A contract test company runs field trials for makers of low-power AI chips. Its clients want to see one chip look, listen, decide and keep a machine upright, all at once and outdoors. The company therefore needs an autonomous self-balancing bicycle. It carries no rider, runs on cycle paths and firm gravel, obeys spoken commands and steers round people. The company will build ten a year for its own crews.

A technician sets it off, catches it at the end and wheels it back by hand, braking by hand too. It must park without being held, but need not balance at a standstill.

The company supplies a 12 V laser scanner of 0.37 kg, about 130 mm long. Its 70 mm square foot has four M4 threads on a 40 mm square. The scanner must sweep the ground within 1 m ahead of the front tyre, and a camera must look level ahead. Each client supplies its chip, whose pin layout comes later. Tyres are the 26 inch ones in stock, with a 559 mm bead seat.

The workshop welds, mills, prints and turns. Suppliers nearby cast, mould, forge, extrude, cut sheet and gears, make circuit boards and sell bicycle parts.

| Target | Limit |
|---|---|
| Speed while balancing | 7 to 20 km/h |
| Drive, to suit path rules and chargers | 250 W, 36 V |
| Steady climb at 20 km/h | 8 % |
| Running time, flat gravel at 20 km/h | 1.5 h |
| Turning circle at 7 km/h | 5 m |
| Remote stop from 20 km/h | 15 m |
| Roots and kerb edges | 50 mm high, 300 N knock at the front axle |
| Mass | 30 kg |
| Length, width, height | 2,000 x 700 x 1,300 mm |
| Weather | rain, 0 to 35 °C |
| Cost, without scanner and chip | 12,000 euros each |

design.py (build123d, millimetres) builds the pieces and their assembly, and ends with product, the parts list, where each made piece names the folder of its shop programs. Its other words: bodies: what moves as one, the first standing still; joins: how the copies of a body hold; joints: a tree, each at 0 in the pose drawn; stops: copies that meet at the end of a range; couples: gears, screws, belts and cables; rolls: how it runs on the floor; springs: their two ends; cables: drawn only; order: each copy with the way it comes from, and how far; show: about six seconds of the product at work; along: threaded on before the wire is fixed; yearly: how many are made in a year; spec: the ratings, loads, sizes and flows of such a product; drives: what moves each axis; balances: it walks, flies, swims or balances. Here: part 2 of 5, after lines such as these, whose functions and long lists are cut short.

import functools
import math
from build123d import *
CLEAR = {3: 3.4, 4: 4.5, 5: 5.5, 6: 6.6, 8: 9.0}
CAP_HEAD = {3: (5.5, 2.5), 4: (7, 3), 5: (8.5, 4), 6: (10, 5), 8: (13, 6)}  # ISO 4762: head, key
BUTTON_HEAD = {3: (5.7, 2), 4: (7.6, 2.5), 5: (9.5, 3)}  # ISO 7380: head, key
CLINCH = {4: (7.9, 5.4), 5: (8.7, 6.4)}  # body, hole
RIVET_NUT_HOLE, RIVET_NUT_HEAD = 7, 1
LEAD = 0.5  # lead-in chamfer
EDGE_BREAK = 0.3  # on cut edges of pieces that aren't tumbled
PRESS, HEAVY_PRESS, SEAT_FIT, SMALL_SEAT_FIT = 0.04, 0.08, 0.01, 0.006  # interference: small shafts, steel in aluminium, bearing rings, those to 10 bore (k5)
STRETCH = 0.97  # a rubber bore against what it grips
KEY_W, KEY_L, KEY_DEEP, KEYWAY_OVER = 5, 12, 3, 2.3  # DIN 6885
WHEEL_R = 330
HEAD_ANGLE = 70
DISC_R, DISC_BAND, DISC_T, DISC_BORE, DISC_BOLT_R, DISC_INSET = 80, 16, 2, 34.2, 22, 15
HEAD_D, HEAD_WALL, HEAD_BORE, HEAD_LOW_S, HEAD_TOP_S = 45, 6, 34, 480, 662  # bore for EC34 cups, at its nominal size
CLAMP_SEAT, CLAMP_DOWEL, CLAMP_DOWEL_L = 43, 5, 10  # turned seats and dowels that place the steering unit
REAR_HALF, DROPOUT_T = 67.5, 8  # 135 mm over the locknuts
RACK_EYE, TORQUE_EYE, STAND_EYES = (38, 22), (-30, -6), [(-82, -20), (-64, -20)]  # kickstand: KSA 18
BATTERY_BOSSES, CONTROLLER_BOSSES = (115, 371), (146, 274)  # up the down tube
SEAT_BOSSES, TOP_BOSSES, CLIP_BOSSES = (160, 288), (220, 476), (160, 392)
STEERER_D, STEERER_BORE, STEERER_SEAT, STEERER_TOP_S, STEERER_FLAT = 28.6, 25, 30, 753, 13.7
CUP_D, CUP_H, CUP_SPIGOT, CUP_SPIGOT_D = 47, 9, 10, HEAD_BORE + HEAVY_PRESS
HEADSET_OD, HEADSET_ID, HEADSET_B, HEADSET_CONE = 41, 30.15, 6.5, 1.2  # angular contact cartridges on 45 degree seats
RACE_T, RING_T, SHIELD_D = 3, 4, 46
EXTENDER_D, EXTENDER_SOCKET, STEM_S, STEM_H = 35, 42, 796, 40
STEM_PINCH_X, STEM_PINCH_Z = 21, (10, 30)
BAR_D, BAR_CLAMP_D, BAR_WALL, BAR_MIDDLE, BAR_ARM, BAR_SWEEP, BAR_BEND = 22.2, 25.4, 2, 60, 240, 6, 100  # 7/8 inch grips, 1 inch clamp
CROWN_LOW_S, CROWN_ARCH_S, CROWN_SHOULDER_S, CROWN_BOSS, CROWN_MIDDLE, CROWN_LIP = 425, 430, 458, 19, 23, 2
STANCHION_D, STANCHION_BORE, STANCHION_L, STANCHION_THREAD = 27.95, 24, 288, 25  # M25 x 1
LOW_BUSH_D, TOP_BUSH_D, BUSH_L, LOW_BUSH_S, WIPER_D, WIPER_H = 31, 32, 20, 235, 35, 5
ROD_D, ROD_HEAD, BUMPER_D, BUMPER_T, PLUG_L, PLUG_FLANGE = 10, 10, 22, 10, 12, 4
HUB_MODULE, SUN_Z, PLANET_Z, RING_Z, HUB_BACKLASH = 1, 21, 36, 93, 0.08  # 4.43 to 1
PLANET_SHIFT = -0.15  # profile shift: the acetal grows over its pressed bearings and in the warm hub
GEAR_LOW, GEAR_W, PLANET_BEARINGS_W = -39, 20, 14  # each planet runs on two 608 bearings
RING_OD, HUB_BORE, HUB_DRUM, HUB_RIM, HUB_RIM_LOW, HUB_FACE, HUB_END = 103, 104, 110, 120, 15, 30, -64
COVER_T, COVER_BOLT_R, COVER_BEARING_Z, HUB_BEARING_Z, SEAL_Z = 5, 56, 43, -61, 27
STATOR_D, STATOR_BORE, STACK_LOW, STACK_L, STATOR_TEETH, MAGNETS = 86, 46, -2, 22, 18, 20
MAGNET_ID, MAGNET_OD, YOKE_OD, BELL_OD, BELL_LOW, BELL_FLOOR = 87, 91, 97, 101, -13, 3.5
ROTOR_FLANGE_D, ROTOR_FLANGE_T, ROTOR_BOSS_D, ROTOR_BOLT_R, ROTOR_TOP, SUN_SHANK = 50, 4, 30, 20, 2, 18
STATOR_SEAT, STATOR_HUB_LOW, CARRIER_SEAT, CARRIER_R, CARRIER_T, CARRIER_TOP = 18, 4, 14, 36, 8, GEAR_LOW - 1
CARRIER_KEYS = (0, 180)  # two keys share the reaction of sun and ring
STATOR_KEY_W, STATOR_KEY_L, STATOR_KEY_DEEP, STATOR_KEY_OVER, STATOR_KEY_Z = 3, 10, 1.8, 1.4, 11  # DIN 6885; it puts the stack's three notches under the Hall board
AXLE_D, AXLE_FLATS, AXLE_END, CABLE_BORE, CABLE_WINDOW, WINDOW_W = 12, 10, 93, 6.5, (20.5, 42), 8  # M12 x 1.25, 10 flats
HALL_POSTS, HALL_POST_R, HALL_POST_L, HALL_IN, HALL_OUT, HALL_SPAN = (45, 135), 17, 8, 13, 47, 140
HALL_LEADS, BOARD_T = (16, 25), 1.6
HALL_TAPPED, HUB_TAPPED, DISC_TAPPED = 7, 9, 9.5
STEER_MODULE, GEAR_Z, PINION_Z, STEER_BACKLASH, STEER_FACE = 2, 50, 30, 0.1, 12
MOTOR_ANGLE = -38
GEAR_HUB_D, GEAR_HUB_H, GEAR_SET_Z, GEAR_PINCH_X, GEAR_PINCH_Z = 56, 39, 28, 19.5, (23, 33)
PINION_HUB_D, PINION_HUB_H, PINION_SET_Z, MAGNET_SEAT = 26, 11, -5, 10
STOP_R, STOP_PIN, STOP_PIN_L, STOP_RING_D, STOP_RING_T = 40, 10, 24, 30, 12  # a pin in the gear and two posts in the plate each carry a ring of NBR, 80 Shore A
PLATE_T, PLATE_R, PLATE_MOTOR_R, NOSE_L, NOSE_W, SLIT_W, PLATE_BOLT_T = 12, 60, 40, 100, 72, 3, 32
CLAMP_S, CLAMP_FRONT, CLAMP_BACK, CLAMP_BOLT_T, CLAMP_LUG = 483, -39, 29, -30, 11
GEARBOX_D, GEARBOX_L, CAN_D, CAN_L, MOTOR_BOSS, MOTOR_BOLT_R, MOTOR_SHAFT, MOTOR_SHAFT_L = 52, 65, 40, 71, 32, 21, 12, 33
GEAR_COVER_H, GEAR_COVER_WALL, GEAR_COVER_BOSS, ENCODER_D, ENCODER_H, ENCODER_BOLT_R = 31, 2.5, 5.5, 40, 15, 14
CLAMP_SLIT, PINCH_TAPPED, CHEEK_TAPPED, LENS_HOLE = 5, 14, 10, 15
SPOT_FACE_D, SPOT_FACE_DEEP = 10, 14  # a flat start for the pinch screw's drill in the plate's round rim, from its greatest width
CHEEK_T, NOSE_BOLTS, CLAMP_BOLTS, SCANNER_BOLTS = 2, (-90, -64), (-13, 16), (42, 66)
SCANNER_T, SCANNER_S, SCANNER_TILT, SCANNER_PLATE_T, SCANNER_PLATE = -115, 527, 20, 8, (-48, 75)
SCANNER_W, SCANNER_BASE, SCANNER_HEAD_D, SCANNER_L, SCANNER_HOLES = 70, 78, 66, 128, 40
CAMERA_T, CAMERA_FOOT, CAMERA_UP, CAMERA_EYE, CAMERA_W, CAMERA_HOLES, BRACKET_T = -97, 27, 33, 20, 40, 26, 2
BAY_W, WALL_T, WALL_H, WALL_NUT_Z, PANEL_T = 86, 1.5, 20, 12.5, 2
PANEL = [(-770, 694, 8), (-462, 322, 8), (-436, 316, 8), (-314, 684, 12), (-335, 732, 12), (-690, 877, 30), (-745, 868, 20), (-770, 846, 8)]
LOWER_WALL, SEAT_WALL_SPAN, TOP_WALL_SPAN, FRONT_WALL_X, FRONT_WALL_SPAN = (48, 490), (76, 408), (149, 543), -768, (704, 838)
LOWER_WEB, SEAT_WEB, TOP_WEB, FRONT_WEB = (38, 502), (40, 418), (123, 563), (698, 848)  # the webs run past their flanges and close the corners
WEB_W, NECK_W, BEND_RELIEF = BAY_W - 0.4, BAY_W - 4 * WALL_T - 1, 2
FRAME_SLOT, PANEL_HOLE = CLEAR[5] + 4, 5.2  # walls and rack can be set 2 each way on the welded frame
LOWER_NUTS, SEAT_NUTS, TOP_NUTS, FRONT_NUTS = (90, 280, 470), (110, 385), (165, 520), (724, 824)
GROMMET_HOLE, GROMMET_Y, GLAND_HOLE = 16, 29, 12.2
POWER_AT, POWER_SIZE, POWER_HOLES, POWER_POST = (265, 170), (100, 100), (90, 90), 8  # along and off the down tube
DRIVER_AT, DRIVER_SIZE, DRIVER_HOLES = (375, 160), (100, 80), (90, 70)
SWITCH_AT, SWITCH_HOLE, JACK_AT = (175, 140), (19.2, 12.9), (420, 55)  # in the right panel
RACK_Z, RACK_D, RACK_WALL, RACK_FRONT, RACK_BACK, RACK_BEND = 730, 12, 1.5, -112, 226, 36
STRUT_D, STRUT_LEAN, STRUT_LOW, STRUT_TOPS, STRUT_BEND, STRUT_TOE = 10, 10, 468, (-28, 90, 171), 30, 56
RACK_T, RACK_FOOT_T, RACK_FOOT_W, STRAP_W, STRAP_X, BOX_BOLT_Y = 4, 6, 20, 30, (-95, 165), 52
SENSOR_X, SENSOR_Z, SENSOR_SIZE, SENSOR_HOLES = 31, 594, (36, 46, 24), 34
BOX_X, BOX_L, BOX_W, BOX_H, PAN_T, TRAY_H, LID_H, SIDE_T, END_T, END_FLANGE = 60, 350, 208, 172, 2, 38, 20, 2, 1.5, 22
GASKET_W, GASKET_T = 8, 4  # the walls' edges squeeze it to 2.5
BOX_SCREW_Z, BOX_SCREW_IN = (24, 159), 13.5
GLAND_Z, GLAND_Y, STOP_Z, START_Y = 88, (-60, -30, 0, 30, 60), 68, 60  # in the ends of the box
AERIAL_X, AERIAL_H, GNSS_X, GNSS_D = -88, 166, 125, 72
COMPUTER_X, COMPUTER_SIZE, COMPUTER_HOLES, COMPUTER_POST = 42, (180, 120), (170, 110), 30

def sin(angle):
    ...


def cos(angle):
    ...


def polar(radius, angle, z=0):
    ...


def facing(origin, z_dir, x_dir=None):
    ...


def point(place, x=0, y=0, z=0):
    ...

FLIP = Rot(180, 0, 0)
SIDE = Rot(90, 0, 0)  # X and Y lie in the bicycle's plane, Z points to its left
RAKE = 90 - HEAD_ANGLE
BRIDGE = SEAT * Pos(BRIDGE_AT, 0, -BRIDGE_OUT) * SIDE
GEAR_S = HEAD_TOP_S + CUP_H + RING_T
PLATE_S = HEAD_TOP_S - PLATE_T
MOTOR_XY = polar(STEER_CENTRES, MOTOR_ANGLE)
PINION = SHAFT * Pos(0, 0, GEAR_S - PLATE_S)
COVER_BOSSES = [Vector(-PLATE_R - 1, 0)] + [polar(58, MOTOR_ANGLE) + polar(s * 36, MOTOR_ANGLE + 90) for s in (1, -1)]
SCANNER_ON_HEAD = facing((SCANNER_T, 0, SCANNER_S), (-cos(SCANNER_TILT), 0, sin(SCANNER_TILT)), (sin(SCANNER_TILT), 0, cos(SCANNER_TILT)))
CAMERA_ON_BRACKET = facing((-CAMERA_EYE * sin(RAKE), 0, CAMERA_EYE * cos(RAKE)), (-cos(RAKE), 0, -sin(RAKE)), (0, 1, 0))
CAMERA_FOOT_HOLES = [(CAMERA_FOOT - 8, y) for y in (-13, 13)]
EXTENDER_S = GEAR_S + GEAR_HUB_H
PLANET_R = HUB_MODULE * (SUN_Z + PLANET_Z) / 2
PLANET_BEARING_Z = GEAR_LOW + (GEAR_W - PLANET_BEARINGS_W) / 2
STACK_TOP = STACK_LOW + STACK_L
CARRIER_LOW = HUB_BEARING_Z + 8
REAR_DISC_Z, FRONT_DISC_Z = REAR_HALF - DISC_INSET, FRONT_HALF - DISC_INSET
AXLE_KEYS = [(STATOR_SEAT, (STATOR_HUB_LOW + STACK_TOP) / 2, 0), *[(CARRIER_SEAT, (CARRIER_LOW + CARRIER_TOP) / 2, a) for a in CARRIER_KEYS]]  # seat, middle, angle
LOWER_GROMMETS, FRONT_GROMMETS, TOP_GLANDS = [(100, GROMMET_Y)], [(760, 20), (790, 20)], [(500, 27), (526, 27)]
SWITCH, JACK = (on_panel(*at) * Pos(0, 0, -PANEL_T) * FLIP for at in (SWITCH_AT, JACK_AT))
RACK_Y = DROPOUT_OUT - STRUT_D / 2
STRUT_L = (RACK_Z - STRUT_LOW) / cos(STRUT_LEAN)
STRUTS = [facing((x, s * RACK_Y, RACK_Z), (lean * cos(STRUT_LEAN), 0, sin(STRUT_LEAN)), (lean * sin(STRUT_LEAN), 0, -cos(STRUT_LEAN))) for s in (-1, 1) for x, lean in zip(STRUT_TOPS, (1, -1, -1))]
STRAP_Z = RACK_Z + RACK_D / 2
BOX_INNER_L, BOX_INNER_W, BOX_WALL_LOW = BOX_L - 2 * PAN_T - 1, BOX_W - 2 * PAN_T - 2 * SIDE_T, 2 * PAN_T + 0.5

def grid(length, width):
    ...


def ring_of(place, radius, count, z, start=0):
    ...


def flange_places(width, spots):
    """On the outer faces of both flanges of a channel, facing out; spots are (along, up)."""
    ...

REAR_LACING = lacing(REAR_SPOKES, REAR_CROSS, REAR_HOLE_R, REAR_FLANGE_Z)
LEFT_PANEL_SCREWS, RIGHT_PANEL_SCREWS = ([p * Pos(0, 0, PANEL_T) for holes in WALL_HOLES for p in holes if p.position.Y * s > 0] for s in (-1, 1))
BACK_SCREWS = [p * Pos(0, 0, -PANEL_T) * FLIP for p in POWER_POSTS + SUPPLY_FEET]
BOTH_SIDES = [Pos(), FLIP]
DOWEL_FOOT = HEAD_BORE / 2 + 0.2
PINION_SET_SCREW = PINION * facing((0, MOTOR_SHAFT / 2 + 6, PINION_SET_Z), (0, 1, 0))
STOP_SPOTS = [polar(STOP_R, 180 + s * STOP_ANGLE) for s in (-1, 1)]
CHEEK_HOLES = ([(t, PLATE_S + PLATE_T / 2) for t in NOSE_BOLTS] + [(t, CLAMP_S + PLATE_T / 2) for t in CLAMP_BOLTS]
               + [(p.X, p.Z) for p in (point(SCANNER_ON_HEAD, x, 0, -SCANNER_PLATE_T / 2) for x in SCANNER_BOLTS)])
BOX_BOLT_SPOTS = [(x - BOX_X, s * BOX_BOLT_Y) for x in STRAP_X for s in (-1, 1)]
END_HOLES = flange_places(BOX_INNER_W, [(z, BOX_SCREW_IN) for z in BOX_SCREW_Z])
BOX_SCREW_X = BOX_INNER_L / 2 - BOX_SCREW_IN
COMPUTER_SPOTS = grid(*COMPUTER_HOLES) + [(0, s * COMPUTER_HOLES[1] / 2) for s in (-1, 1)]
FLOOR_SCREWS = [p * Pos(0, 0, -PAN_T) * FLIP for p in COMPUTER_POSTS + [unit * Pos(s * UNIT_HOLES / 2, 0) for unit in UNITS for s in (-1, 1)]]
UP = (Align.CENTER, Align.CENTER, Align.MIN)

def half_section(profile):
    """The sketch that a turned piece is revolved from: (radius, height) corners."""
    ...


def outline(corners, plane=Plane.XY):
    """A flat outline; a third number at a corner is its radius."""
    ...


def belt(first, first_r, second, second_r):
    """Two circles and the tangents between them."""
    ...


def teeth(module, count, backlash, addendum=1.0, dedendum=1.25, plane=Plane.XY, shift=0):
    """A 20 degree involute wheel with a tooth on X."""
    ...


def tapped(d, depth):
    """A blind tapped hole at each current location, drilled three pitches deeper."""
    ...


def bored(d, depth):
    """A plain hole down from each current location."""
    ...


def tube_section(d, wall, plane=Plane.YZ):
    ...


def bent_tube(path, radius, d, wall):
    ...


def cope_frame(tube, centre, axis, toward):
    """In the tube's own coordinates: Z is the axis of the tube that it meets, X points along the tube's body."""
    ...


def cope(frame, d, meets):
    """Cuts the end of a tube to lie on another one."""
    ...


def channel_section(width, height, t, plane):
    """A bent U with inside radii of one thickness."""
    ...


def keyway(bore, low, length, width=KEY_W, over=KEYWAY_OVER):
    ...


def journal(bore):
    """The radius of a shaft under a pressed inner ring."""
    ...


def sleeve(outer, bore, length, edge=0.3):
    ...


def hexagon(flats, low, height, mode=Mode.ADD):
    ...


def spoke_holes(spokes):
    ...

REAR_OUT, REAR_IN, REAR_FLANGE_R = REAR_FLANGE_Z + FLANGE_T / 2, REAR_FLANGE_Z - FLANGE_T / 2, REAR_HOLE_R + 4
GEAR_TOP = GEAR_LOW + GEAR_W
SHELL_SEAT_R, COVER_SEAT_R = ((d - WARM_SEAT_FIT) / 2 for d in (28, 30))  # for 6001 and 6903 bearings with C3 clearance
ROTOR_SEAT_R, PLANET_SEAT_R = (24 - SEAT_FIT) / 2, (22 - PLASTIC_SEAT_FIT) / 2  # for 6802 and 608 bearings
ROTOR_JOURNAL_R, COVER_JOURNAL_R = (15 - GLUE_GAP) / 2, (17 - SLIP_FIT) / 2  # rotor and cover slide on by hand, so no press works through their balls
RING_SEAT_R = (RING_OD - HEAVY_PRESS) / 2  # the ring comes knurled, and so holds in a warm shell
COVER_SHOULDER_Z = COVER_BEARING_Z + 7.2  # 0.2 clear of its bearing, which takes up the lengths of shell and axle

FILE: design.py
MOTOR_SHELL = [(10, HUB_END), (20, HUB_END, 1), (20, GEAR_LOW - 17), (42, GEAR_LOW - 15), (HUB_DRUM / 2, GEAR_LOW - 3), (HUB_DRUM / 2, -REAR_OUT), (REAR_FLANGE_R, -REAR_OUT, LEAD), (REAR_FLANGE_R, -REAR_IN, EDGE_BREAK),
               (HUB_DRUM / 2, -REAR_IN), (HUB_DRUM / 2, HUB_RIM_LOW), (HUB_RIM / 2, HUB_RIM_LOW, EDGE_BREAK), (HUB_RIM / 2, REAR_IN), (REAR_FLANGE_R, REAR_IN, EDGE_BREAK), (REAR_FLANGE_R, REAR_OUT, LEAD),
               (HUB_RIM / 2, REAR_OUT), (HUB_RIM / 2, HUB_FACE, EDGE_BREAK),
               (HUB_BORE / 2, HUB_FACE, 0.8), (HUB_BORE / 2, GEAR_TOP + 2), (RING_SEAT_R, GEAR_TOP), (RING_SEAT_R, GEAR_LOW), (48.8, GEAR_LOW), (48.8, GEAR_LOW - 2), (39.5, GEAR_LOW - 11), (17, GEAR_LOW - 11),
               (17, CARRIER_LOW), (SHELL_SEAT_R, CARRIER_LOW, LEAD), (SHELL_SEAT_R, HUB_BEARING_Z), (10, HUB_BEARING_Z)]
SPIGOT_R, SEAL_FLOOR = HUB_BORE / 2 - 0.03, HUB_BORE / 2 - 1.2
MOTOR_COVER = [(48.5, SEAL_Z - 3.5), (SPIGOT_R, SEAL_Z - 3.5, LEAD), (SPIGOT_R, SEAL_Z - 1), (SEAL_FLOOR, SEAL_Z - 1), (SEAL_FLOOR, SEAL_Z + 1), (SPIGOT_R, SEAL_Z + 1), (SPIGOT_R, HUB_FACE), (HUB_RIM / 2, HUB_FACE),
               (HUB_RIM / 2, HUB_FACE + COVER_T, LEAD), (51.5, HUB_FACE + COVER_T), (50, 37), (28, 42), (28, REAR_DISC_Z, LEAD), (17, REAR_DISC_Z), (17, REAR_DISC_Z + DISC_T, LEAD), (9, REAR_DISC_Z + DISC_T),
               (9, COVER_SHOULDER_Z + LEAD), (12.5, COVER_SHOULDER_Z + LEAD), (12.5, COVER_SHOULDER_Z), (COVER_SEAT_R, COVER_SHOULDER_Z), (COVER_SEAT_R, 38, LEAD), (19, 38), (48.5, 33.5)]
MOTOR_AXLE = [(0, -AXLE_END), (AXLE_D / 2, -AXLE_END, 1), (AXLE_D / 2, CARRIER_LOW), (CARRIER_SEAT / 2, CARRIER_LOW, 0.3), (CARRIER_SEAT / 2, ROTOR_TOP - 11), (ROTOR_JOURNAL_R, ROTOR_TOP - 10), (ROTOR_JOURNAL_R, ROTOR_TOP),
              (STATOR_SEAT / 2, ROTOR_TOP, LEAD), (STATOR_SEAT / 2, STACK_TOP), (10.5, STACK_TOP), (10.5, COVER_BEARING_Z, 0.3), (COVER_JOURNAL_R, COVER_BEARING_Z), (COVER_JOURNAL_R, REAR_HALF, LEAD), (AXLE_D / 2, REAR_HALF),
              (AXLE_D / 2, AXLE_END, 1), (0, AXLE_END)]
CABLE_BORE_DEEP = AXLE_END - CABLE_WINDOW[1] + 5
BELL_TOP = BELL_LOW + BELL_FLOOR
ROTOR_BELL = [(ROTOR_BOSS_D / 2 + 0.02, BELL_LOW, LEAD), (BELL_OD / 2, BELL_LOW, 2), (BELL_OD / 2, STACK_TOP), (YOKE_OD / 2 + 0.03, STACK_TOP, LEAD), (YOKE_OD / 2 + 0.03, STACK_LOW),
              (MAGNET_OD / 2 + 0.5, STACK_LOW), (MAGNET_OD / 2 + 0.5, BELL_TOP), (ROTOR_BOSS_D / 2 + 0.02, BELL_TOP)]
BELL_VENT_R, BELL_VENT_D = 35, 10
ROTOR_LOW, SUN_TOP = GEAR_TOP + 1, ROTOR_TOP - 11
ROTOR_HUB = [((SUN_SHANK - PRESS) / 2, ROTOR_LOW, LEAD), (13, ROTOR_LOW, LEAD), (13, BELL_LOW - ROTOR_FLANGE_T), (ROTOR_FLANGE_D / 2, BELL_LOW - ROTOR_FLANGE_T, LEAD), (ROTOR_FLANGE_D / 2, BELL_LOW), (ROTOR_BOSS_D / 2, BELL_LOW),
             (ROTOR_BOSS_D / 2, ROTOR_TOP, LEAD), (ROTOR_SEAT_R, ROTOR_TOP, LEAD), (ROTOR_SEAT_R, ROTOR_TOP - 10), (10.5, ROTOR_TOP - 10), (10.5, SUN_TOP), ((SUN_SHANK - PRESS) / 2, SUN_TOP)]
SUN_TIP, PLANET_TIP = HUB_MODULE * (SUN_Z + 2) / 2, HUB_MODULE * (PLANET_Z + 2 + 2 * PLANET_SHIFT) / 2
SUN = [(CARRIER_SEAT / 2 + 0.25, GEAR_LOW), (SUN_TIP, GEAR_LOW), (SUN_TIP, ROTOR_LOW), (SUN_SHANK / 2, ROTOR_LOW), (SUN_SHANK / 2, SUN_TOP - 0.5, LEAD), (CARRIER_SEAT / 2 + 0.25, SUN_TOP - 0.5)]
PLANET_GROOVE_R, PLANET_GROOVE_W = 11.5, 1.1  # DIN 472 22 x 1
CIRCLIP_Z = PLANET_BEARING_Z + PLANET_BEARINGS_W
PLANET = [(PLANET_SEAT_R, GEAR_LOW, LEAD), (PLANET_TIP, GEAR_LOW), (PLANET_TIP, GEAR_TOP), (9, GEAR_TOP), (9, CIRCLIP_Z), (PLANET_SEAT_R, CIRCLIP_Z),
          (PLANET_SEAT_R, PLANET_BEARING_Z), (PLANET_GROOVE_R, PLANET_BEARING_Z), (PLANET_GROOVE_R, PLANET_BEARING_Z - PLANET_GROOVE_W), (PLANET_SEAT_R, PLANET_BEARING_Z - PLANET_GROOVE_W)]
PLANET_PIN = [(0, CARRIER_TOP - CARRIER_T), (4 + PRESS / 2, CARRIER_TOP - CARRIER_T, LEAD), (4 + PRESS / 2, CARRIER_TOP), (5.8, CARRIER_TOP), (5.8, PLANET_BEARING_Z), (journal(8), PLANET_BEARING_Z), (journal(8), CIRCLIP_Z),
              (3.8, CIRCLIP_Z), (3.8, CIRCLIP_Z + 0.9), (journal(8), CIRCLIP_Z + 0.9), (journal(8), CIRCLIP_Z + 2.5, LEAD), (0, CIRCLIP_Z + 2.5)]
CARRIER = [((CARRIER_SEAT - PRESS / 2) / 2, CARRIER_LOW, 0.3), (8.5, CARRIER_LOW), (8.5, CARRIER_LOW + 0.5), (13, CARRIER_LOW + 0.5), (13, CARRIER_TOP - CARRIER_T), (CARRIER_R, CARRIER_TOP - CARRIER_T, LEAD),
           (CARRIER_R, CARRIER_TOP, LEAD), ((CARRIER_SEAT - PRESS / 2) / 2, CARRIER_TOP, LEAD)]
RING_TIP = HUB_MODULE * (RING_Z / 2 - 0.9)
RING = [(RING_TIP, GEAR_LOW), (RING_OD / 2, GEAR_LOW, LEAD), (RING_OD / 2, GEAR_TOP, 0.3), (RING_TIP, GEAR_TOP)]
STATOR_HUB = [((STATOR_SEAT - PRESS) / 2, STATOR_HUB_LOW), ((STATOR_BORE + PRESS) / 2, STATOR_HUB_LOW, LEAD), ((STATOR_BORE + PRESS) / 2, STACK_TOP - 2), (STATOR_BORE / 2 + 1.5, STACK_TOP - 2), (STATOR_BORE / 2 + 1.5, STACK_TOP), ((STATOR_SEAT - PRESS) / 2, STACK_TOP, LEAD)]
REAR_SPACER = sleeve(17, AXLE_D + 0.1, REAR_HALF + HUB_BEARING_Z)


def make_motor_shell():
    with BuildPart() as shell:
        revolve(half_section(MOTOR_SHELL), Axis.Z)
        spoke_holes(REAR_LACING)
        with Locations(ring_of(Pos(), COVER_BOLT_R, 6, HUB_FACE, 30)):
            tapped(4, HUB_TAPPED)
    return shell.part


def make_motor_cover():
    with BuildPart() as cover:
        revolve(half_section(MOTOR_COVER), Axis.Z)
        with Locations(ring_of(Pos(), COVER_BOLT_R, 6, HUB_FACE + COVER_T, 30)):
            bored(CLEAR[4], COVER_T)
        with Locations(ring_of(Pos(), DISC_BOLT_R, 6, REAR_DISC_Z)):
            tapped(5, DISC_TAPPED)
    return cover.part


def make_motor_axle():
    with BuildPart() as axle:
        revolve(half_section(MOTOR_AXLE), Axis.Z)
        with Locations([side * Pos(s * (AXLE_FLATS / 2 + 2), 0, REAR_HALF) for side in BOTH_SIDES for s in (-1, 1)]):  # flats for the dropouts
            Box(4, AXLE_D, AXLE_END, align=UP, mode=Mode.SUBTRACT)
        for seat, middle, angle in AXLE_KEYS:
            with BuildSketch(Plane.YZ.rotated((0, 0, angle)).offset(seat / 2 - KEY_DEEP)):
                with Locations((0, middle)):
                    SlotOverall(KEY_L, KEY_W, rotation=90)
            extrude(amount=KEY_W, mode=Mode.SUBTRACT)
        with Locations((0, 0, AXLE_END)):  # the cable comes in along the axis and leaves by a window
            bored(CABLE_BORE, CABLE_BORE_DEEP)
        with BuildSketch(Plane.XZ.offset(CABLE_BORE / 2)):
            with Locations((0, sum(CABLE_WINDOW) / 2)):
                SlotOverall(CABLE_WINDOW[1] - CABLE_WINDOW[0], WINDOW_W, rotation=90)
        extrude(amount=-STATOR_SEAT, mode=Mode.SUBTRACT)
    return axle.part


def make_rotor_bell():
    with BuildPart() as bell:
        revolve(half_section(ROTOR_BELL), Axis.Z)
        with Locations(ring_of(Pos(), ROTOR_BOLT_R, 3, BELL_TOP, 60)):
            bored(CLEAR[4], BELL_FLOOR)
        with Locations(ring_of(Pos(), BELL_VENT_R, 3, BELL_TOP)):
            bored(BELL_VENT_D, BELL_FLOOR)
    return bell.part


def make_rotor_hub():
    with BuildPart() as hub:
        revolve(half_section(ROTOR_HUB), Axis.Z)
        with Locations(ring_of(Pos(), ROTOR_BOLT_R, 3, BELL_LOW, 60)):
            bored(4, ROTOR_FLANGE_T)
    return hub.part


def make_sun_gear():
    with BuildPart() as sun:
        revolve(half_section(SUN), Axis.Z)
        extrude(teeth(HUB_MODULE, SUN_Z, HUB_BACKLASH, 1.01, plane=Plane.XY.offset(GEAR_LOW)), -GEAR_LOW, mode=Mode.INTERSECT)
    return sun.part


def make_planet_gear():
    with BuildPart() as planet:
        revolve(half_section(PLANET), Axis.Z)
        extrude(teeth(HUB_MODULE, PLANET_Z, HUB_BACKLASH, 1.01, plane=Plane.XY.offset(GEAR_LOW), shift=PLANET_SHIFT), GEAR_W, mode=Mode.INTERSECT)
    return planet.part


def ring_gaps():
    return teeth(HUB_MODULE, RING_Z, -HUB_BACKLASH, 1.2, 1.2, Plane.XY.offset(GEAR_LOW))


def make_ring_gear():
    with BuildPart() as ring:
        revolve(half_section(RING), Axis.Z)
        extrude(ring_gaps(), GEAR_W, mode=Mode.SUBTRACT)
    return ring.part


def make_planet_pin():
    with BuildPart() as pin:
        revolve(half_section(PLANET_PIN), Axis.Z)
    return pin.part


def make_carrier():
    with BuildPart() as carrier:
        revolve(half_section(CARRIER), Axis.Z)
        with Locations(ring_of(Pos(), PLANET_R, 3, CARRIER_TOP)):
            bored(8, CARRIER_T)
        with Locations([Rot(0, 0, a) for a in CARRIER_KEYS]):
            keyway(CARRIER_SEAT, CARRIER_LOW, CARRIER_TOP - CARRIER_LOW)
    return carrier.part


def make_stator_hub():
    with BuildPart() as hub:
        revolve(half_section(STATOR_HUB), Axis.Z)
        keyway(STATOR_SEAT, STATOR_HUB_LOW, STACK_TOP - STATOR_HUB_LOW)
        with BuildSketch(Plane.YZ.offset(STATOR_BORE / 2 - STATOR_KEY_DEEP)):
            with Locations((0, STATOR_KEY_Z)):
                SlotOverall(STATOR_KEY_L, STATOR_KEY_W, rotation=90)
        extrude(amount=STATOR_KEY_W, mode=Mode.SUBTRACT)
        with Locations([polar(HALL_POST_R, a, STACK_TOP) for a in HALL_POSTS]):
            tapped(3, HALL_TAPPED)
    return hub.part


def make_rear_spacer():
    with BuildPart() as spacer:
        revolve(half_section(REAR_SPACER), Axis.Z)
    return spacer.part


def make_hall_board():
    first, last = 90 - HALL_SPAN / 2, 90 + HALL_SPAN / 2
    with BuildPart() as board:
        with BuildSketch() as shape:
            with BuildLine():
                ThreePointArc(*(polar(HALL_OUT, a) for a in (first, 90, last)))
                ThreePointArc(*(polar(HALL_IN, a) for a in (first, 90, last)))
                for a in (first, last):
                    Line(polar(HALL_IN, a), polar(HALL_OUT, a))
            make_face()
            fillet(shape.vertices(), 2)
        extrude(amount=BOARD_T)
        with Locations([polar(HALL_POST_R, a) for a in HALL_POSTS]):
            Hole(3.2 / 2)
    return board.part


# ---- Steering unit
GEAR_TIP, PINION_TIP = STEER_MODULE * (GEAR_Z + 2) / 2, STEER_MODULE * (PINION_Z + 2) / 2
STEERER_GEAR = [(STEERER_D / 2 + 0.02, 0, LEAD), (GEAR_TIP, 0), (GEAR_TIP, STEER_FACE), (GEAR_HUB_D / 2, STEER_FACE), (GEAR_HUB_D / 2, GEAR_HUB_H, 1), (STEERER_D / 2 + 0.02, GEAR_HUB_H, LEAD)]
STOP_PIN_AT = polar(STOP_R, 180 - MOTOR_ANGLE)
GEAR_WINDOW_R, GEAR_WINDOW_D = 36, 14
GEAR_PINCH = [facing((GEAR_PINCH_X, GEAR_HUB_D / 2, z), (0, 1, 0)) for z in GEAR_PINCH_Z], GEAR_HUB_D / 2
SHAFT_END = PLATE_S + MOTOR_SHAFT_L - GEAR_S  # a step in the pinion's bore stops on the end of the motor's shaft
PINION_BLANK = [(MOTOR_SHAFT / 2 + 0.01, -PINION_HUB_H, LEAD), (PINION_HUB_D / 2, -PINION_HUB_H, LEAD), (PINION_HUB_D / 2, 0), (PINION_TIP, 0), (PINION_TIP, STEER_FACE),
                (MAGNET_SEAT / 2, STEER_FACE, LEAD), (MAGNET_SEAT / 2, SHAFT_END), (MOTOR_SHAFT / 2 + 0.01, SHAFT_END)]
PINION_KEY_W, PINION_KEY_OVER = 4, 1.8
CLAMP_BORE, MOTOR_BORE, BORE_LEAD = CLAMP_SEAT + 0.1, MOTOR_BOSS + 0.05, 0.3
DOWEL_TIP = DOWEL_FOOT + CLAMP_DOWEL_L
PLATE_PINCH, CLAMP_PINCH = (([facing((t, edge, PLATE_T / 2), (0, 1, 0))], edge) for t, edge in ((PLATE_BOLT_T, PLATE_R), (CLAMP_BOLT_T, NOSE_W / 2)))
PLATE_TAPS = COVER_BOSSES + [Vector(CAMERA_T + x, y) for x, y in CAMERA_FOOT_HOLES]


def make_steerer_gear():
    with BuildPart() as gear:
        revolve(half_section(STEERER_GEAR), Axis.Z)
        extrude(teeth(STEER_MODULE, GEAR_Z, STEER_BACKLASH, 1.01), GEAR_HUB_H, mode=Mode.INTERSECT)
        with Locations(STOP_PIN_AT):
            Hole((STOP_PIN - PRESS / 2) / 2)
        with PolarLocations(GEAR_WINDOW_R, 6):
            Hole(GEAR_WINDOW_D / 2)
        Box(GEAR_WINDOW_R, CLAMP_SLIT, GEAR_HUB_H, align=(Align.MIN, Align.CENTER, Align.MIN), mode=Mode.SUBTRACT)  # the hub is a clamp, which carries the torque
        pinch_holes(*GEAR_PINCH)
        with Locations(facing((-GEAR_HUB_D / 2, 0, GEAR_SET_Z), (-1, 0, 0))):
            bored(6, GEAR_HUB_D / 2)
    return gear.part


def make_pinion():
    with BuildPart() as pinion:
        revolve(half_section(PINION_BLANK), Axis.Z)
        extrude(teeth(STEER_MODULE, PINION_Z, STEER_BACKLASH, 1.01), STEER_FACE, both=True, mode=Mode.INTERSECT)
        keyway(MOTOR_SHAFT, -PINION_HUB_H, PINION_HUB_H + STEER_FACE, PINION_KEY_W, PINION_KEY_OVER)
        with Locations(PINION.inverse() * PINION_SET_SCREW * Pos(0, 0, 2)):
            bored(5, PINION_HUB_D / 2)
    return pinion.part


def make_bumper(d=STOP_RING_D, thickness=STOP_RING_T, pin=STOP_PIN):
    with BuildPart() as bumper:
        extrude(tube_section(d, (d - STRETCH * pin) / 2, Plane.XY), thickness)
    return bumper.part


def steering_plate_plan():
    with BuildSketch() as plan:
        add(belt((0, 0), PLATE_R, MOTOR_XY, PLATE_MOTOR_R))
        with Locations((-NOSE_L / 2, 0)):
            Rectangle(NOSE_L, NOSE_W)
        fillet(plan.vertices().filter_by(lambda v: abs(abs(v.Y) - NOSE_W / 2) < 0.01), 6.5)
    return plan.sketch


def pinch_holes(places, edge):
    """M5 screws across a clamp's slit: counterbore, clearance hole and thread."""
    with Locations(places):
        bored(9, edge - CLAMP_LUG)
        bored(CLEAR[5], edge)
    with Locations([place * Pos(0, 0, -edge - CLAMP_SLIT / 2) for place in places]):
        tapped(5, PINCH_TAPPED)


def clamp_bore():
    """The bore for the head tube, with a lead-in at each end and a keyway for the dowel."""
    r = CLAMP_BORE / 2
    mouth = [(0, 0), (r + BORE_LEAD, 0), (r, BORE_LEAD)]
    revolve(half_section(mouth + [(x, PLATE_T - z) for x, z in mouth[::-1]]), Axis.Z, mode=Mode.SUBTRACT)
    with BuildSketch() as slot:
        SlotCenterPoint((0, DOWEL_FOOT), (0, DOWEL_TIP), CLAMP_DOWEL)
    extrude(slot.sketch, PLATE_T, mode=Mode.SUBTRACT)


def make_steering_plate():
    with BuildPart() as plate:
        extrude(steering_plate_plan(), PLATE_T)
        clamp_bore()
        Box(2 * PLATE_R, CLAMP_SLIT, PLATE_T, align=(Align.MIN, Align.CENTER, Align.MIN), mode=Mode.SUBTRACT)
        with Locations(PLATE_PINCH[0]):
            bored(SPOT_FACE_D, SPOT_FACE_DEEP)
        pinch_holes(*PLATE_PINCH)
        with Locations(MOTOR_XY):
            Hole(MOTOR_BORE / 2)
            with PolarLocations(MOTOR_BOLT_R, 4, MOTOR_ANGLE + 45):
                Hole(CLEAR[5] / 2)
        with Locations(PLATE_TAPS):
            Hole(4 / 2)
        with Locations(STOP_SPOTS):
            Hole((STOP_PIN - PRESS / 2) / 2)
        with Locations(flange_places(NOSE_W, [(t, PLATE_T / 2) for t in NOSE_BOLTS])):
            tapped(4, CHEEK_TAPPED)
    return plate.part


def lower_clamp_plan():
    return outline([(CLAMP_FRONT, -NOSE_W / 2, 14), (CLAMP_BACK, -NOSE_W / 2, 6), (CLAMP_BACK, NOSE_W / 2, 6), (CLAMP_FRONT, NOSE_W / 2, 3)])


def make_lower_clamp():
    with BuildPart() as clamp:
        extrude(lower_clamp_plan(), PLATE_T)
        clamp_bore()
        Box(NOSE_W, CLAMP_SLIT, PLATE_T, align=(Align.MAX, Align.CENTER, Align.MIN), mode=Mode.SUBTRACT)
        pinch_holes(*CLAMP_PINCH)
        with Locations(flange_places(NOSE_W, [(t, PLATE_T / 2) for t in CLAMP_BOLTS])):
            tapped(4, CHEEK_TAPPED)
    return clamp.part


def make_gear_cover():
    with BuildPart() as cover:
        with BuildSketch() as plan:
            add(belt((0, 0), PLATE_R - 1, MOTOR_XY, PLATE_MOTOR_R - 1))
            with Locations(COVER_BOSSES[0]):
                Circle(GEAR_COVER_BOSS)
            fillet(plan.vertices().filter_by(lambda v: v.X < 5 - PLATE_R), 5)
        extrude(amount=GEAR_COVER_H)
        fillet(cover.faces().sort_by(Axis.Z)[-1].edges(), 1.5)
        room = PLATE_R - 1 - GEAR_COVER_WALL, PLATE_MOTOR_R - 1 - GEAR_COVER_WALL
        extrude(belt((0, 0), room[0], MOTOR_XY, room[1]), GEAR_COVER_H - GEAR_COVER_WALL, mode=Mode.SUBTRACT)
        with Locations(COVER_BOSSES):
            Cylinder(GEAR_COVER_BOSS - 0.5, GEAR_COVER_H - 2, align=UP)
        for s in (1, -1):  # webs from the two inner bosses to the wall
            with Locations(Rot(0, 0, MOTOR_ANGLE) * Pos(58, s * 41, 0)):
                Box(3, 7, GEAR_COVER_H - 2, align=UP)
        with Locations(COVER_BOSSES):
            Hole(CLEAR[4] / 2)
        Hole(GEAR_HUB_D / 2 + 0.7)
        with Locations(MOTOR_XY):
            Hole(8.2)
            with PolarLocations(ENCODER_BOLT_R, 3, MOTOR_ANGLE):
                Hole(CLEAR[3] / 2)
    return cover.part


def make_cheek():
    low, high = (point(SCANNER_ON_HEAD, x) for x in (SCANNER_BOLTS[0] - 12, SCANNER_PLATE[1] + 12))
    corners = [(CLAMP_BACK - 4, CLAMP_S, 4), (CLAMP_BACK - 4, PLATE_S - 1, 4), (-56, PLATE_S - 1, 1), (-56, HEAD_TOP_S, 2), (-NOSE_L, HEAD_TOP_S, 5),
               (high.X - 26, high.Z + 4, 12), (low.X - 4, low.Z + 2, 6), (-92, low.Z - 6, 6), (CLAMP_FRONT, 534, 15), (CLAMP_FRONT + 14, CLAMP_S, 6)]
    with BuildPart() as cheek:
        extrude(outline(corners), CHEEK_T, dir=(0, 0, 1))
        with Locations(CHEEK_HOLES):
            Hole(CLEAR[4] / 2)
    return cheek.part


def scanner_plate_plan():
    low, high = SCANNER_PLATE
    return outline([(low, -NOSE_W / 2, 8), (high, -NOSE_W / 2, 2), (high, NOSE_W / 2, 2), (low, NOSE_W / 2, 8)])


def make_scanner_plate():
    with BuildPart() as plate:
        extrude(scanner_plate_plan(), -SCANNER_PLATE_T)
        with Locations(grid(SCANNER_HOLES, SCANNER_HOLES)):
            Hole(CLEAR[4] / 2)
        with Locations(flange_places(NOSE_W, [(x, -SCANNER_PLATE_T / 2) for x in SCANNER_BOLTS])):
            tapped(4, CHEEK_TAPPED)
    return plate.part


def make_camera_bracket():
    t, tip = BRACKET_T, polar(CAMERA_UP, 90 + RAKE)
    back, heel = tip + polar(t, RAKE), t * math.tan(math.radians(HEAD_ANGLE / 2))
    with BuildPart() as bracket:
        side = [(CAMERA_FOOT, 0), (CAMERA_FOOT, t), (heel, t, t), (back.X, back.Y), (tip.X, tip.Y), (0, 0, 2 * t)]
        extrude(outline(side, Plane.XZ), CAMERA_W / 2, both=True)
        with Locations([(x, y, t) for x, y in CAMERA_FOOT_HOLES]):
            bored(CLEAR[4], t)
        with Locations(CAMERA_ON_BRACKET):
            bored(LENS_HOLE, t)
            with Locations((-CAMERA_HOLES / 2, 0), (CAMERA_HOLES / 2, 0)):
                bored(CLEAR[3], t)
    return bracket.part


# ---- Triangle enclosure: four channels between two panels; cables pass its roof in glands, and its open lowest corner drains it
# the upper corners and their bend reliefs are closed with sealant
def pierce(holes, t):
    for x, y, d in holes:
        with Locations((x, y, t)):
            bored(d, t)


def tongues(span, web):
    """Past the bend reliefs a web reaches from panel to panel."""
    return [(web[0], span[0] - BEND_RELIEF), (span[1] + BEND_RELIEF, web[1])]


def wall(span, web, nuts, bosses, cable_ways, hole=GROMMET_HOLE):
    with BuildPart() as channel:
        extrude(channel_section(BAY_W, WALL_H, WALL_T, Plane.YZ.offset(span[0])), span[1] - span[0], dir=(1, 0, 0))
        with Locations((sum(web) / 2, 0)):
            Box(web[1] - web[0], NECK_W, WALL_T, align=UP)
        for start, end in tongues(span, web):
            with Locations(((start + end) / 2, 0)):
                Box(end - start, WEB_W, WALL_T, align=UP)
        with Locations(flange_places(BAY_W, [(x, WALL_NUT_Z) for x in nuts])):
            bored(CLINCH[4][1], WALL_T)
        pierce([(x, y, hole) for x, y in cable_ways], WALL_T)
        for x in bosses:
            with BuildSketch() as slot:
                with Locations((x, 0)):
                    SlotOverall(FRAME_SLOT, CLEAR[5])
            extrude(slot.sketch, WALL_T, mode=Mode.SUBTRACT)
    return channel.part


def make_lower_wall():
    return wall(LOWER_WALL, LOWER_WEB, LOWER_NUTS, BATTERY_BOSSES, LOWER_GROMMETS)

def make_seat_wall():
    return wall(SEAT_WALL_SPAN, SEAT_WEB, SEAT_NUTS, SEAT_BOSSES, [])


def make_top_wall():
    return wall(TOP_WALL_SPAN, TOP_WEB, TOP_NUTS, TOP_BOSSES, TOP_GLANDS, GLAND_HOLE)


def make_front_wall():
    return wall(FRONT_WALL_SPAN, FRONT_WEB, FRONT_NUTS, [], FRONT_GROMMETS)


def side_view(places):
    return [(p.position.X, p.position.Z) for p in places]


def make_left_panel():
    with BuildPart() as panel:
        extrude(outline(PANEL), PANEL_T, dir=(0, 0, 1))
        chamfer(panel.faces().filter_by(Plane.XY).edges(), EDGE_BREAK)
        with Locations(side_view(LEFT_PANEL_SCREWS)):
            Hole(PANEL_HOLE / 2)
    return panel.part


def make_right_panel():
    with BuildPart() as panel:
        add(make_left_panel())
        with Locations(side_view(BACK_SCREWS)):
            Hole(CLEAR[3] / 2)
        with Locations(side_view([JACK])):
            Hole(8.2 / 2)
        with Locations(SIDE.inverse() * Pos(0, -BAY_W / 2 - PANEL_T, 0) * SWITCH):
            Box(*SWITCH_HOLE, 4 * PANEL_T, mode=Mode.SUBTRACT)
    return panel.part


def board(size, holes):
    with BuildPart() as bare:
        with BuildSketch():
            RectangleRounded(*size, 3)
        extrude(amount=BOARD_T)
        with Locations(holes):
            Hole(3.2 / 2)
    return bare.part


def make_power_board():
    return board(POWER_SIZE, grid(*POWER_HOLES))


def make_driver_board():
    return board(DRIVER_SIZE, grid(*DRIVER_HOLES))


def make_computer_board():
    return board(COMPUTER_SIZE, COMPUTER_SPOTS)


# ---- Rack: 6061, TIG welded
RAIL_PATH = [(RACK_FRONT, -RACK_Y, 0), (RACK_BACK, -RACK_Y, 0), (RACK_BACK, RACK_Y, 0), (RACK_FRONT, RACK_Y, 0)]
STRUT_COPE = (cope_frame(STRUTS[0], STRUTS[0].position, (1, 0, 0), 1), RACK_D)
REAR_STRUT_COPE = (cope_frame(STRUTS[2], STRUTS[2].position, (-1, 0, 0), 1), RACK_D)
REAR_STRUT_PATH = [(0, 0, 0), (STRUT_L - 12, 0, 0), tuple(point(STRUTS[2].inverse(), STRUT_TOE, -RACK_Y, STRUT_LOW))]


def make_rack_rail():
    return bent_tube(RAIL_PATH, RACK_BEND, RACK_D, RACK_WALL)


def make_rack_strut():
    with BuildPart() as strut:
        extrude(tube_section(STRUT_D, RACK_WALL), STRUT_L)
        cope(STRUT_COPE[0], STRUT_D, RACK_D)
    return strut.part


def make_rear_strut():
    with BuildPart() as strut:
        add(bent_tube(REAR_STRUT_PATH, STRUT_BEND, STRUT_D, RACK_WALL))
        with Locations(REAR_STRUT_COPE[0]):
            Cylinder(RACK_D / 2, 4 * RACK_D, mode=Mode.SUBTRACT)
    return strut.part


def make_rack_foot():
    x, y, top, w = *RACK_EYE, STRUT_LOW - WHEEL_R, RACK_FOOT_W / 2
    with BuildPart() as foot:
        extrude(outline([(x - w, y - w, 9), (x + w, y - w, 9), (x + w, top - 30, 20), (x + 34, top - 6, 4), (x + 34, top + 10, 4), (x + 20, top + 28, 6), (x - 34, top + 28, 4), (x - 28, top - 8, 10), (x - w, top - 60, 30)]), RACK_FOOT_T, dir=(0, 0, 1))
        with Locations(RACK_EYE):
            Hole(CLEAR[5] / 2)
    return foot.part


def make_rack_arm():
    eye, end = Vector(BRIDGE.position.X, BRIDGE.position.Z), STRAP_X[0] + STRAP_W / 2
    corners = [(eye.X - 8, eye.Y + 12, 7), (eye.X - 11, eye.Y - 6, 7), (eye.X + 28, eye.Y - 18, 25), (-172, STRAP_Z - 23, 150), (end, STRAP_Z - 12, 3), (end, STRAP_Z),
               (end - STRAP_W - 4, STRAP_Z), (-176, STRAP_Z - 10, 160), (eye.X + 27, eye.Y - 4, 16)]
    with BuildPart() as arm:
        extrude(outline(corners), RACK_T, dir=(0, 0, 1))
        with BuildSketch():
            with Locations(eye):
                SlotOverall(FRAME_SLOT, CLEAR[5], rotation=-20)
        extrude(amount=RACK_T, mode=Mode.SUBTRACT)
    return arm.part


def make_rack_strap():
    with BuildPart() as strap:
        with BuildSketch():
            RectangleRounded(STRAP_W, 2 * RACK_Y + RACK_D, 3)
        extrude(amount=RACK_T)
        with Locations((0, -BOX_BOLT_Y), (0, BOX_BOLT_Y)):
            Hole(CLINCH[5][1] / 2)
    return strap.part


def make_sensor_bracket():
    with BuildPart() as bracket:
        extrude(outline([(-33, -26, 3), (33, -26, 3), (42, 26, 3), (-42, 26, 3)]), BRACKET_T)
        with Locations((0, -SENSOR_HOLES / 2), (0, SENSOR_HOLES / 2)):
            Hole(CLEAR[3] / 2)
    return bracket.part


# ---- Rack box: its plastic sides let the microphone's radio in; rain stays outside the gaskets and leaves by the tray's corners
PAN_CORNER = 2 * PAN_T + 0.5 + EDGE_BREAK


def pan(height, screw_z):
    """A tray with four bent sides and open corners."""
    with BuildPart() as tray:
        extrude(channel_section(BOX_W, height, PAN_T, Plane.YZ), BOX_L / 2 - 2 * PAN_T - 0.5, both=True)
        extrude(channel_section(BOX_L, height, PAN_T, Plane.XZ), BOX_W / 2 - 2 * PAN_T - 0.5, both=True)
        chamfer(tray.edges().group_by(Axis.Z)[-1], EDGE_BREAK)
        with Locations([Pos(x, y) * Rot(0, 0, 45) for x, y in grid(BOX_L, BOX_W)]):  # one flat across each corner breaks the ends of both sides
            Box(PAN_CORNER * math.sqrt(2), PAN_CORNER * math.sqrt(2), height, align=UP, mode=Mode.SUBTRACT)
        with Locations(flange_places(BOX_W, [(-BOX_SCREW_X, screw_z), (BOX_SCREW_X, screw_z)])):
            bored(CLEAR[4], PAN_T)
    return tray.part


TRAY_HOLES = [(x, y, CLEAR[5]) for x, y in BOX_BOLT_SPOTS] + [(p.position.X - BOX_X, p.position.Y, CLEAR[3]) for p in FLOOR_SCREWS]
LID_HOLES = [(AERIAL_X, 0, 8.2), (GNSS_X, 0, 12.2)]
FRONT_END_HOLES, REAR_END_HOLES = [(GLAND_Z, y, GLAND_HOLE) for y in GLAND_Y], [(STOP_Z, 0, 16.2), (STOP_Z, START_Y, 12.2)]


def make_box_tray():
    with BuildPart() as tray:
        add(pan(TRAY_H, BOX_SCREW_Z[0]))
        pierce(TRAY_HOLES, PAN_T)
    return tray.part


def make_box_lid():
    with BuildPart() as lid:
        add(pan(LID_H, BOX_H - BOX_SCREW_Z[1]))
        pierce(LID_HOLES, PAN_T)
    return lid.part


def make_box_side():
    with BuildPart() as side:
        with BuildSketch():
            with Locations((0, BOX_H / 2)):
                RectangleRounded(BOX_INNER_L, BOX_H - 2 * BOX_WALL_LOW, 2)
        extrude(amount=SIDE_T)
        with Locations([(s * BOX_SCREW_X, z) for s in (-1, 1) for z in BOX_SCREW_Z]):
            Hole(PANEL_HOLE / 2)
    return side.part


def make_box_gasket():
    length, width = BOX_L - 3 * PAN_T, BOX_W - 3 * PAN_T
    with BuildPart() as gasket:
        with BuildSketch():
            RectangleRounded(length, width, 2)
            RectangleRounded(length - 2 * GASKET_W, width - 2 * GASKET_W, 2, mode=Mode.SUBTRACT)
        extrude(amount=GASKET_T)
    return gasket.part


def box_end(holes):
    with BuildPart() as end:
        extrude(channel_section(BOX_INNER_W, END_FLANGE, END_T, Plane.YZ.offset(BOX_WALL_LOW)), BOX_H - 2 * BOX_WALL_LOW, dir=(1, 0, 0))
        with Locations(END_HOLES):
            bored(CLINCH[4][1], END_T)
        pierce(holes, END_T)
    return end.part


def make_box_front():
    return box_end(FRONT_END_HOLES)


def make_box_rear():
    return box_end(REAR_END_HOLES)


# ---- Standard parts
def shank(d, length):
    return [(d / 2, 0), (d / 2, -length, 0.12 * d), (0, -length)]


def make_cap_screw(d, length):
    head, key = CAP_HEAD[d]
    with BuildPart() as screw:
        revolve(half_section([(0, d), (head / 2, d, 0.1 * d), (head / 2, 0), *shank(d, length)]), Axis.Z)
        hexagon(key, 0.45 * d, d, Mode.SUBTRACT)
    return screw.part


def make_button_screw(d, length):
    (head, key), high = BUTTON_HEAD[d], 0.55 * d
    with BuildPart() as screw:
        with BuildSketch(Plane.XZ):
            with BuildLine():
                ThreePointArc((0.7 * key, high), (0.39 * head, 0.62 * high), (head / 2, 0.15 * high))
                Polyline((head / 2, 0.15 * high), (head / 2, 0), (d / 2, 0), (d / 2, 0.12 * d - length), (0.38 * d, -length), (0, -length), (0, high), (0.7 * key, high))
            make_face()
        revolve(axis=Axis.Z)
        hexagon(key, 0.4 * high, d, Mode.SUBTRACT)
    return screw.part


def make_set_screw(d, length):
    with BuildPart() as screw:
        revolve(half_section([(0, 0), *shank(d, length)]), Axis.Z)
        hexagon(d / 2, -d / 2, d, Mode.SUBTRACT)
    return screw.part


def make_nut(d, flats, height):
    with BuildPart() as nut:
        revolve(half_section([(d / 2, 0), (0.58 * flats, 0, 0.08 * flats), (0.58 * flats, height, 0.08 * flats), (d / 2, height)]), Axis.Z)
        hexagon(flats, 0, height, Mode.INTERSECT)
    return nut.part


def make_clinch_nut(d):
    body, hole = CLINCH[d]
    with BuildPart() as nut:
        revolve(half_section([(d / 2, -0.9), (hole / 2, -0.9), (hole / 2, 0), (body / 2, 0), (body / 2, 2), (d / 2, 2)]), Axis.Z)
    return nut.part


def make_rivet_nut():
    with BuildPart() as nut:
        revolve(half_section([(2.5, -12), (3.45, -12, 0.4), (3.45, 0), (5, 0), (5, RIVET_NUT_HEAD), (2.8, RIVET_NUT_HEAD), (2.8, -6.5), (2.5, -6.5)]), Axis.Z)
    return nut.part


def make_standoff(length, stud=0):
    with BuildPart() as post:
        revolve(half_section([(0, 0), (0.59 * 5.5, 0, 0.08 * 5.5), (0.59 * 5.5, length, 0.08 * 5.5), (0, length)]), Axis.Z)
        hexagon(5.5, 0, length, Mode.INTERSECT)
        if stud:
            revolve(half_section([(0, 0), (1.2, 0), (1.2, -0.75), (1.5, -0.75), (1.5, -stud, 0.3), (0, -stud)]), Axis.Z)
        with Locations([Pos(0, 0, length)] + [FLIP] * (not stud)):
            bored(3, min(stud or 8, length))
    return post.part


def make_bearing_inner(bore, outer, width):
    with BuildPart() as ring:
        revolve(half_section(sleeve(bore + 0.32 * (outer - bore), bore, width)), Axis.Z)
    return ring.part


def make_bearing_outer(bore, outer, width):
    with BuildPart() as ring:  # with its balls and seals
        seal, land = bore / 2 + 0.16 * (outer - bore) + 0.05, outer / 2 - 0.16 * (outer - bore)
        revolve(half_section([(seal, 0.3), (land, 0.3), (land, 0), (outer / 2, 0, 0.3), (outer / 2, width, 0.3), (land, width), (land, width - 0.3), (seal, width - 0.3)]), Axis.Z)
    return ring.part


def make_key(width, length):
    with BuildPart() as key:
        with BuildSketch():
            SlotOverall(length, width)
        extrude(amount=width)
    return key.part


def make_circlip():
    with BuildPart() as ring:
        with BuildSketch():
            with Locations((0, 0.3)):
                Circle(5)
            with Locations((-2.1, -4.6), (2.1, -4.6)):
                RectangleRounded(2.4, 4, 0.6)
            Circle(3.8, mode=Mode.SUBTRACT)
            Rectangle(1.8, 10, align=(Align.CENTER, Align.MAX), mode=Mode.SUBTRACT)
            with Locations((-2.1, -5.4), (2.1, -5.4)):
                Circle(0.6, mode=Mode.SUBTRACT)
        extrude(amount=0.8)
    return ring.part


def make_bore_circlip():
    with BuildPart() as ring:
        with BuildSketch():
            Circle(PLANET_GROOVE_R)
            with Locations((0, -0.6)):
                Circle(9.6, mode=Mode.SUBTRACT)
            with PolarLocations(9.2, 2, -112, 88):
                Circle(1.9)
                Circle(1, mode=Mode.SUBTRACT)
            Rectangle(3, 12, align=(Align.CENTER, Align.MAX), mode=Mode.SUBTRACT)
        extrude(amount=1)
    return ring.part


def make_o_ring():
    with BuildPart() as ring:
        Torus((101 + 1.5) / 2, 1.5 / 2)
    return ring.part


def make_dowel(d, length):
    with BuildPart() as pin:
        revolve(half_section([(0, 0), (d / 2, 0, 0.1 * d), (d / 2, length, 0.1 * d), (0, length)]), Axis.Z)
    return pin.part


def make_bush(outer):
    with BuildPart() as bush:
        revolve(half_section(sleeve(outer, 28.03, BUSH_L, 0.2)), Axis.Z)
    return bush.part


def make_wiper():
    rim, lip = WIPER_D / 2 + 0.15, STANCHION_D / 2 - 0.02  # a steel case stiffens the rim, and the lip is drawn as it lies on the stanchion
    with BuildPart() as wiper:
        revolve(half_section([(14.6, 0), (rim, 0, 0.4), (rim, WIPER_H), (15, WIPER_H + 3), (lip, WIPER_H + 3), (lip, WIPER_H + 1), (14.6, WIPER_H)]), Axis.Z)
    return wiper.part


def make_grommet():
    with BuildPart() as grommet:
        revolve(half_section([(6, 2), (10.5, 2, 0.8), (10.5, 0), (GROMMET_HOLE / 2, 0), (GROMMET_HOLE / 2, -WALL_T), (10.5, -WALL_T), (10.5, -WALL_T - 2, 0.8), (6, -WALL_T - 2)]), Axis.Z)
    return grommet.part


def make_gland():
    with BuildPart() as gland:
        revolve(half_section([(0, -8), (6, -8), (6, 5.5), (8.35, 5.5, 0.5), (8.35, 17), (6, 22), (0, 22)]), Axis.Z)
        hexagon(15, 0, 3.5)
        Hole(3.5)
    return gland.part


def make_tube_plug(d, wall):
    stem = (d / 2 - wall) / STRETCH
    with BuildPart() as plug:
        revolve(half_section([(0, 3), (d / 2, 3, 1.5), (d / 2, 0), (stem, 0), (stem, -12, 1), (stem - 2, -12), (stem - 2, 0), (0, 0)]), Axis.Z)
    return plug.part


CLIP_EYE = (0, 15, 8)


def make_p_clip():
    with BuildPart() as clip:
        with BuildSketch(Plane.YZ):
            with Locations(CLIP_EYE[1:]):
                Circle(8)
            with Locations((4.5, 0.8)):
                Rectangle(21, 1.6)
            with Locations(CLIP_EYE[1:]):
                Circle(6.5, mode=Mode.SUBTRACT)
        extrude(amount=6, both=True)
        Hole(5.3 / 2)
    return clip.part


# ---- Headset, steerer extender and handlebar as sold
CUP_FLOOR, CONE_R, RACE_R = CUP_H - HEADSET_B, HEADSET_ID / 2 + HEADSET_CONE, (HEADSET_OD + HEADSET_ID) / 4
CUP = [(15.5, -CUP_SPIGOT), (CUP_SPIGOT_D / 2, -CUP_SPIGOT, LEAD), (CUP_SPIGOT_D / 2, 0), (CUP_D / 2, 0, LEAD), (CUP_D / 2, CUP_H, LEAD), (HEADSET_OD / 2 + 0.05, CUP_H, LEAD),
       (HEADSET_OD / 2 + 0.05, CUP_FLOOR - LEAD, HEADSET_CONE + LEAD + 0.05), (15.5, CUP_FLOOR - LEAD)]
HEADSET_OUTER = [(RACE_R + 0.05, 0), (HEADSET_OD / 2, 0, HEADSET_CONE), (HEADSET_OD / 2, HEADSET_B, 0.3), (RACE_R + 0.05, HEADSET_B)]
HEADSET_INNER = [(HEADSET_ID / 2, 0, 0.3), (RACE_R, 0), (RACE_R, HEADSET_B), (HEADSET_ID / 2, HEADSET_B, HEADSET_CONE)]
CROWN_RACE = [((STEERER_SEAT - PRESS) / 2, 0, 0.3), (SHIELD_D / 2, 0, 1), (SHIELD_D / 2, RACE_T - 0.5), (CONE_R + 0.5, RACE_T - 0.5), (CONE_R - 1, RACE_T + 1), ((STEERER_SEAT - PRESS) / 2, RACE_T + 1)]
COMPRESSION_RING = [(STEERER_D / 2, -3), (HEADSET_ID / 2 - 0.1, -3), (HEADSET_ID / 2 - 0.1, -HEADSET_CONE - 0.1), (CONE_R + 0.5, 0.5), (CONE_R + 0.5, 1.5), (STEERER_D / 2, 1.5)]
HEADSET_COVER = [(STEERER_D / 2 + 0.05, 1.5), (RACE_R, 1.5), (RACE_R, 0.5), (SHIELD_D / 2, 0.5), (SHIELD_D / 2, RING_T, LEAD), (STEERER_D / 2 + 0.05, RING_T, 0.3)]
TOP_CAP = [(CLEAR[6] / 2, -2), (STEERER_D / 2 - 0.1, -2, LEAD), (STEERER_D / 2 - 0.1, 0), (17, 0), (17, 4, 2), (5.5, 4), (5.5, 1), (CLEAR[6] / 2, 1)]
EXTENDER_L = STEM_S - EXTENDER_S
STEERER_EXTENDER = [(STEERER_D / 2, 0, LEAD), (EXTENDER_D / 2, 0, LEAD), (EXTENDER_D / 2, EXTENDER_L, LEAD), (STEERER_D / 2, EXTENDER_L), (STEERER_D / 2, EXTENDER_L + STEM_H - 3, LEAD),
                    (10.5, EXTENDER_L + STEM_H - 3), (10.5, EXTENDER_SOCKET), (STEERER_D / 2, EXTENDER_SOCKET)]


def make_headset_cup():
    with BuildPart() as cup:
        revolve(half_section(CUP), Axis.Z)
    return cup.part


def make_headset_ring(profile):
    with BuildPart() as ring:
        revolve(half_section(profile), Axis.Z)
    return ring.part


def make_crown_race():
    with BuildPart() as race:
        revolve(half_section(CROWN_RACE), Axis.Z)
    return race.part


def make_compression_ring():
    """A split cone: the top bolt wedges it between the upper bearing and the steerer, which leaves no play."""
    with BuildPart() as ring:
        revolve(half_section(COMPRESSION_RING), Axis.Z)
        with Locations((CONE_R, 0, 0)):
            Box(10, 2, 10, mode=Mode.SUBTRACT)
    return ring.part


def make_headset_cover():
    with BuildPart() as cover:
        revolve(half_section(HEADSET_COVER), Axis.Z)
    return cover.part


def make_steerer_extender():
    with BuildPart() as extender:
        revolve(half_section(STEERER_EXTENDER), Axis.Z)
        pinch_ears(STEM_PINCH_X, STEM_PINCH_Z)
    return extender.part


def make_top_cap():
    with BuildPart() as cap:
        revolve(half_section(TOP_CAP), Axis.Z)
    return cap.part


def bar_path():
    ends = [(BAR_ARM * sin(BAR_SWEEP), s * (BAR_MIDDLE + BAR_ARM * cos(BAR_SWEEP)), 0) for s in (-1, 1)]
    return [ends[0], (0, -BAR_MIDDLE, 0), (0, BAR_MIDDLE, 0), ends[1]]


def make_handlebar():
    with BuildPart() as bar:
        add(bent_tube(bar_path(), BAR_BEND, BAR_D, BAR_WALL))
        foot = (BAR_D - BAR_WALL) / 2
        revolve(outline([(foot, -40), (BAR_CLAMP_D / 2, -21), (BAR_CLAMP_D / 2, 21), (foot, 40)]), Axis.Y)  # the bulge that the stem grips
    return bar.part


# ---- Suspension fork as sold; heights count from the front axle
STEERER = [(STEERER_BORE / 2, CROWN_ARCH_S - 2), (15.8, CROWN_ARCH_S - 2), (15.8, CROWN_ARCH_S), (journal(STEERER_SEAT), CROWN_ARCH_S), (journal(STEERER_SEAT), HEAD_LOW_S),
           (STEERER_D / 2, HEAD_LOW_S + 3), (STEERER_D / 2, STEERER_TOP_S, LEAD), (STEERER_BORE / 2, STEERER_TOP_S, LEAD)]
STEERER_FLAT_S = (GEAR_S + GEAR_SET_Z - 6, GEAR_S + GEAR_SET_Z + 6)
STANCHION_TAPPED = PLUG_L + 1
